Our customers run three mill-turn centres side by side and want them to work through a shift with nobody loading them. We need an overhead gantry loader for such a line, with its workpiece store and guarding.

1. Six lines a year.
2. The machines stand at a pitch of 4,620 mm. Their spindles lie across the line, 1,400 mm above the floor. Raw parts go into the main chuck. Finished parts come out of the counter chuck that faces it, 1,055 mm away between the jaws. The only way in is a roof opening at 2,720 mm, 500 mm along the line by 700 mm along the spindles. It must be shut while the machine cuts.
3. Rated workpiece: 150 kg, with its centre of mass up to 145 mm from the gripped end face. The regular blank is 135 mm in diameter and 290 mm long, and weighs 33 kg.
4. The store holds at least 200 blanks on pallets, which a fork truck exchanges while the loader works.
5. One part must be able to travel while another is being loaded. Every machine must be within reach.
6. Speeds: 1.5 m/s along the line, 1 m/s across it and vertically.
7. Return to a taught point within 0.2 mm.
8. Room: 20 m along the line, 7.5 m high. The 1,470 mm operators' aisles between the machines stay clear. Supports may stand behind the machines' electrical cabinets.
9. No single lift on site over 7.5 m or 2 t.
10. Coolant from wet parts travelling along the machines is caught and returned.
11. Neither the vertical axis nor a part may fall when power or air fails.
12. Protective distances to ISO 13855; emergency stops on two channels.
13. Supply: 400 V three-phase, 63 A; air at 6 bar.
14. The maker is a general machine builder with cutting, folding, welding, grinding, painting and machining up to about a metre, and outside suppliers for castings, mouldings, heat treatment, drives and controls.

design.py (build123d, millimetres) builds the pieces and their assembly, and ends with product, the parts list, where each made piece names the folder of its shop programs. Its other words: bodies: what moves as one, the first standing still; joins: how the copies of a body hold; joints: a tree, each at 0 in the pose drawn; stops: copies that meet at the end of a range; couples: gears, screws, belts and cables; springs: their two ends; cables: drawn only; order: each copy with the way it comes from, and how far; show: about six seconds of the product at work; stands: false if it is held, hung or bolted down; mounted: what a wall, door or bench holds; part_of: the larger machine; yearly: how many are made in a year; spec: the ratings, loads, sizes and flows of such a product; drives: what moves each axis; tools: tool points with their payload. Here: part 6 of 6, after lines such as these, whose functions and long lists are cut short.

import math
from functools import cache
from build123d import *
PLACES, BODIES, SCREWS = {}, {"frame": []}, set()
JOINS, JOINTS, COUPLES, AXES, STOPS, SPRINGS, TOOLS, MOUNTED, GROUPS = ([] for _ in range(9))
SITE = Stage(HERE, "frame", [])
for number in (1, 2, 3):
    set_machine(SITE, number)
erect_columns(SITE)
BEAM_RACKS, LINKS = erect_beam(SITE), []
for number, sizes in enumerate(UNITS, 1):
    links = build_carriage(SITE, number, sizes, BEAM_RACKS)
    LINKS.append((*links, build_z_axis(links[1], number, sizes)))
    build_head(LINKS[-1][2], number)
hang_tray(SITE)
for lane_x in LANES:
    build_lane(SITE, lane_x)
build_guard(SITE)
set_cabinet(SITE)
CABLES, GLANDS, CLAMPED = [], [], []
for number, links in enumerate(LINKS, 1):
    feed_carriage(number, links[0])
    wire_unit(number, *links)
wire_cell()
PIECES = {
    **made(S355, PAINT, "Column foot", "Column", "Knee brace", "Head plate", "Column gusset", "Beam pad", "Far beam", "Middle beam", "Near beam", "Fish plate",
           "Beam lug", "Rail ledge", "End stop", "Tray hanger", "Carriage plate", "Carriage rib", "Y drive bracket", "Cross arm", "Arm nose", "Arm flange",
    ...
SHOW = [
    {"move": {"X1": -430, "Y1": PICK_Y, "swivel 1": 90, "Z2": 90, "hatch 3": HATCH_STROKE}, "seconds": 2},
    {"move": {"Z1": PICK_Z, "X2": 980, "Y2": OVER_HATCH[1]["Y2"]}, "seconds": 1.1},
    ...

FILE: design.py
product = {
    "name": "Two-carriage gantry loader for a machining line",
    "yearly": 6,
    "pieces": PIECES,
    "bodies": BODIES,
    "joins": JOINS,
    "joints": JOINTS,
    "stops": STOPS,
    "couples": COUPLES,
    "springs": SPRINGS,
    "drives": AXES,
    "tools": TOOLS,
    # Supply rails
    #   400 V three-phase, 63 A: works mains, 5 x 16 mm2, through main switch and line filter
    #   560 V DC, 45 A: regenerative supply module, for the eight servo drives; the braking resistor works only if the mains fail
    #   24 V DC, 20 A: control supply, for controllers, brakes (7 A), valves, pumps and sensors
    #   6 bar air: air service unit, with dump valve and pressure switch
    # Each unit has four servo drives. One hybrid cable takes power, brake and encoder lines to each motor:
    #   X 18 A peak, 4 x 2.5 mm2, and Y 12 A peak, 4 x 1.5 mm2: column, X chain, junction box
    #   Z 30 A peak, 4 x 4 mm2: on through the Y chain; swivel 8 A peak, 4 x 1 mm2: on through the Z chain and the ram
    # The motion controller's 24 V and fieldbus cable, 2 x 2.5 mm2, reaches the junction box (X and Y switches) and the valve
    # terminal (Z switches, grease pump, jaw switches, valves of ram clamp and grippers). A second fieldbus cable links the
    # machines, which switch the hatch valves and read their end switches. Contactors of the supply module run the lane drives,
    # 1.6 A each, on 4 x 1.5 mm2, with 24 V cores for zone clutches, index valves and pallet switches.
    # The safety controller reads, each on two channels: the door lock with its stop button, five more stop buttons, four scanners,
    # and, on a cable of its own through the three machines, their stop buttons, door locks and hatch switches. It stops all axes,
    # removes torque, drops the contactors, closes the brakes and dumps the air; the grippers then hold a part only as long as their check valves seal.
    # Its cable to the drives brings it the safe positions and speeds: it slows each axis before its ends and the other carriage,
    # and lets a ram down into a machine only with the hatch open and that machine's doors locked.
    # Two scanners close the pallet openings. Two watch the floor out to 2 m from the heads' reach; ISO 13855 asks 1.8 m.
    # While both heads are clear of the store, a truck in that field doesn't stop them, but locks them out of the store.
    # The frame is earthed on 16 mm2, and each link by its motor's cable.
    # The filter fan, 230 V 70 W and 500 m3/h, carries off the drive bay's 0.7 kW of losses at 5 K over the room.
    "cables": CABLES,
    "order": SITE.steps,
    "show": SHOW,
    "stands": False,
    "mounted": MOUNTED,
    "part_of": "machining line",
    "spec": {"grams": 74_000_000, "volts": 400},
}
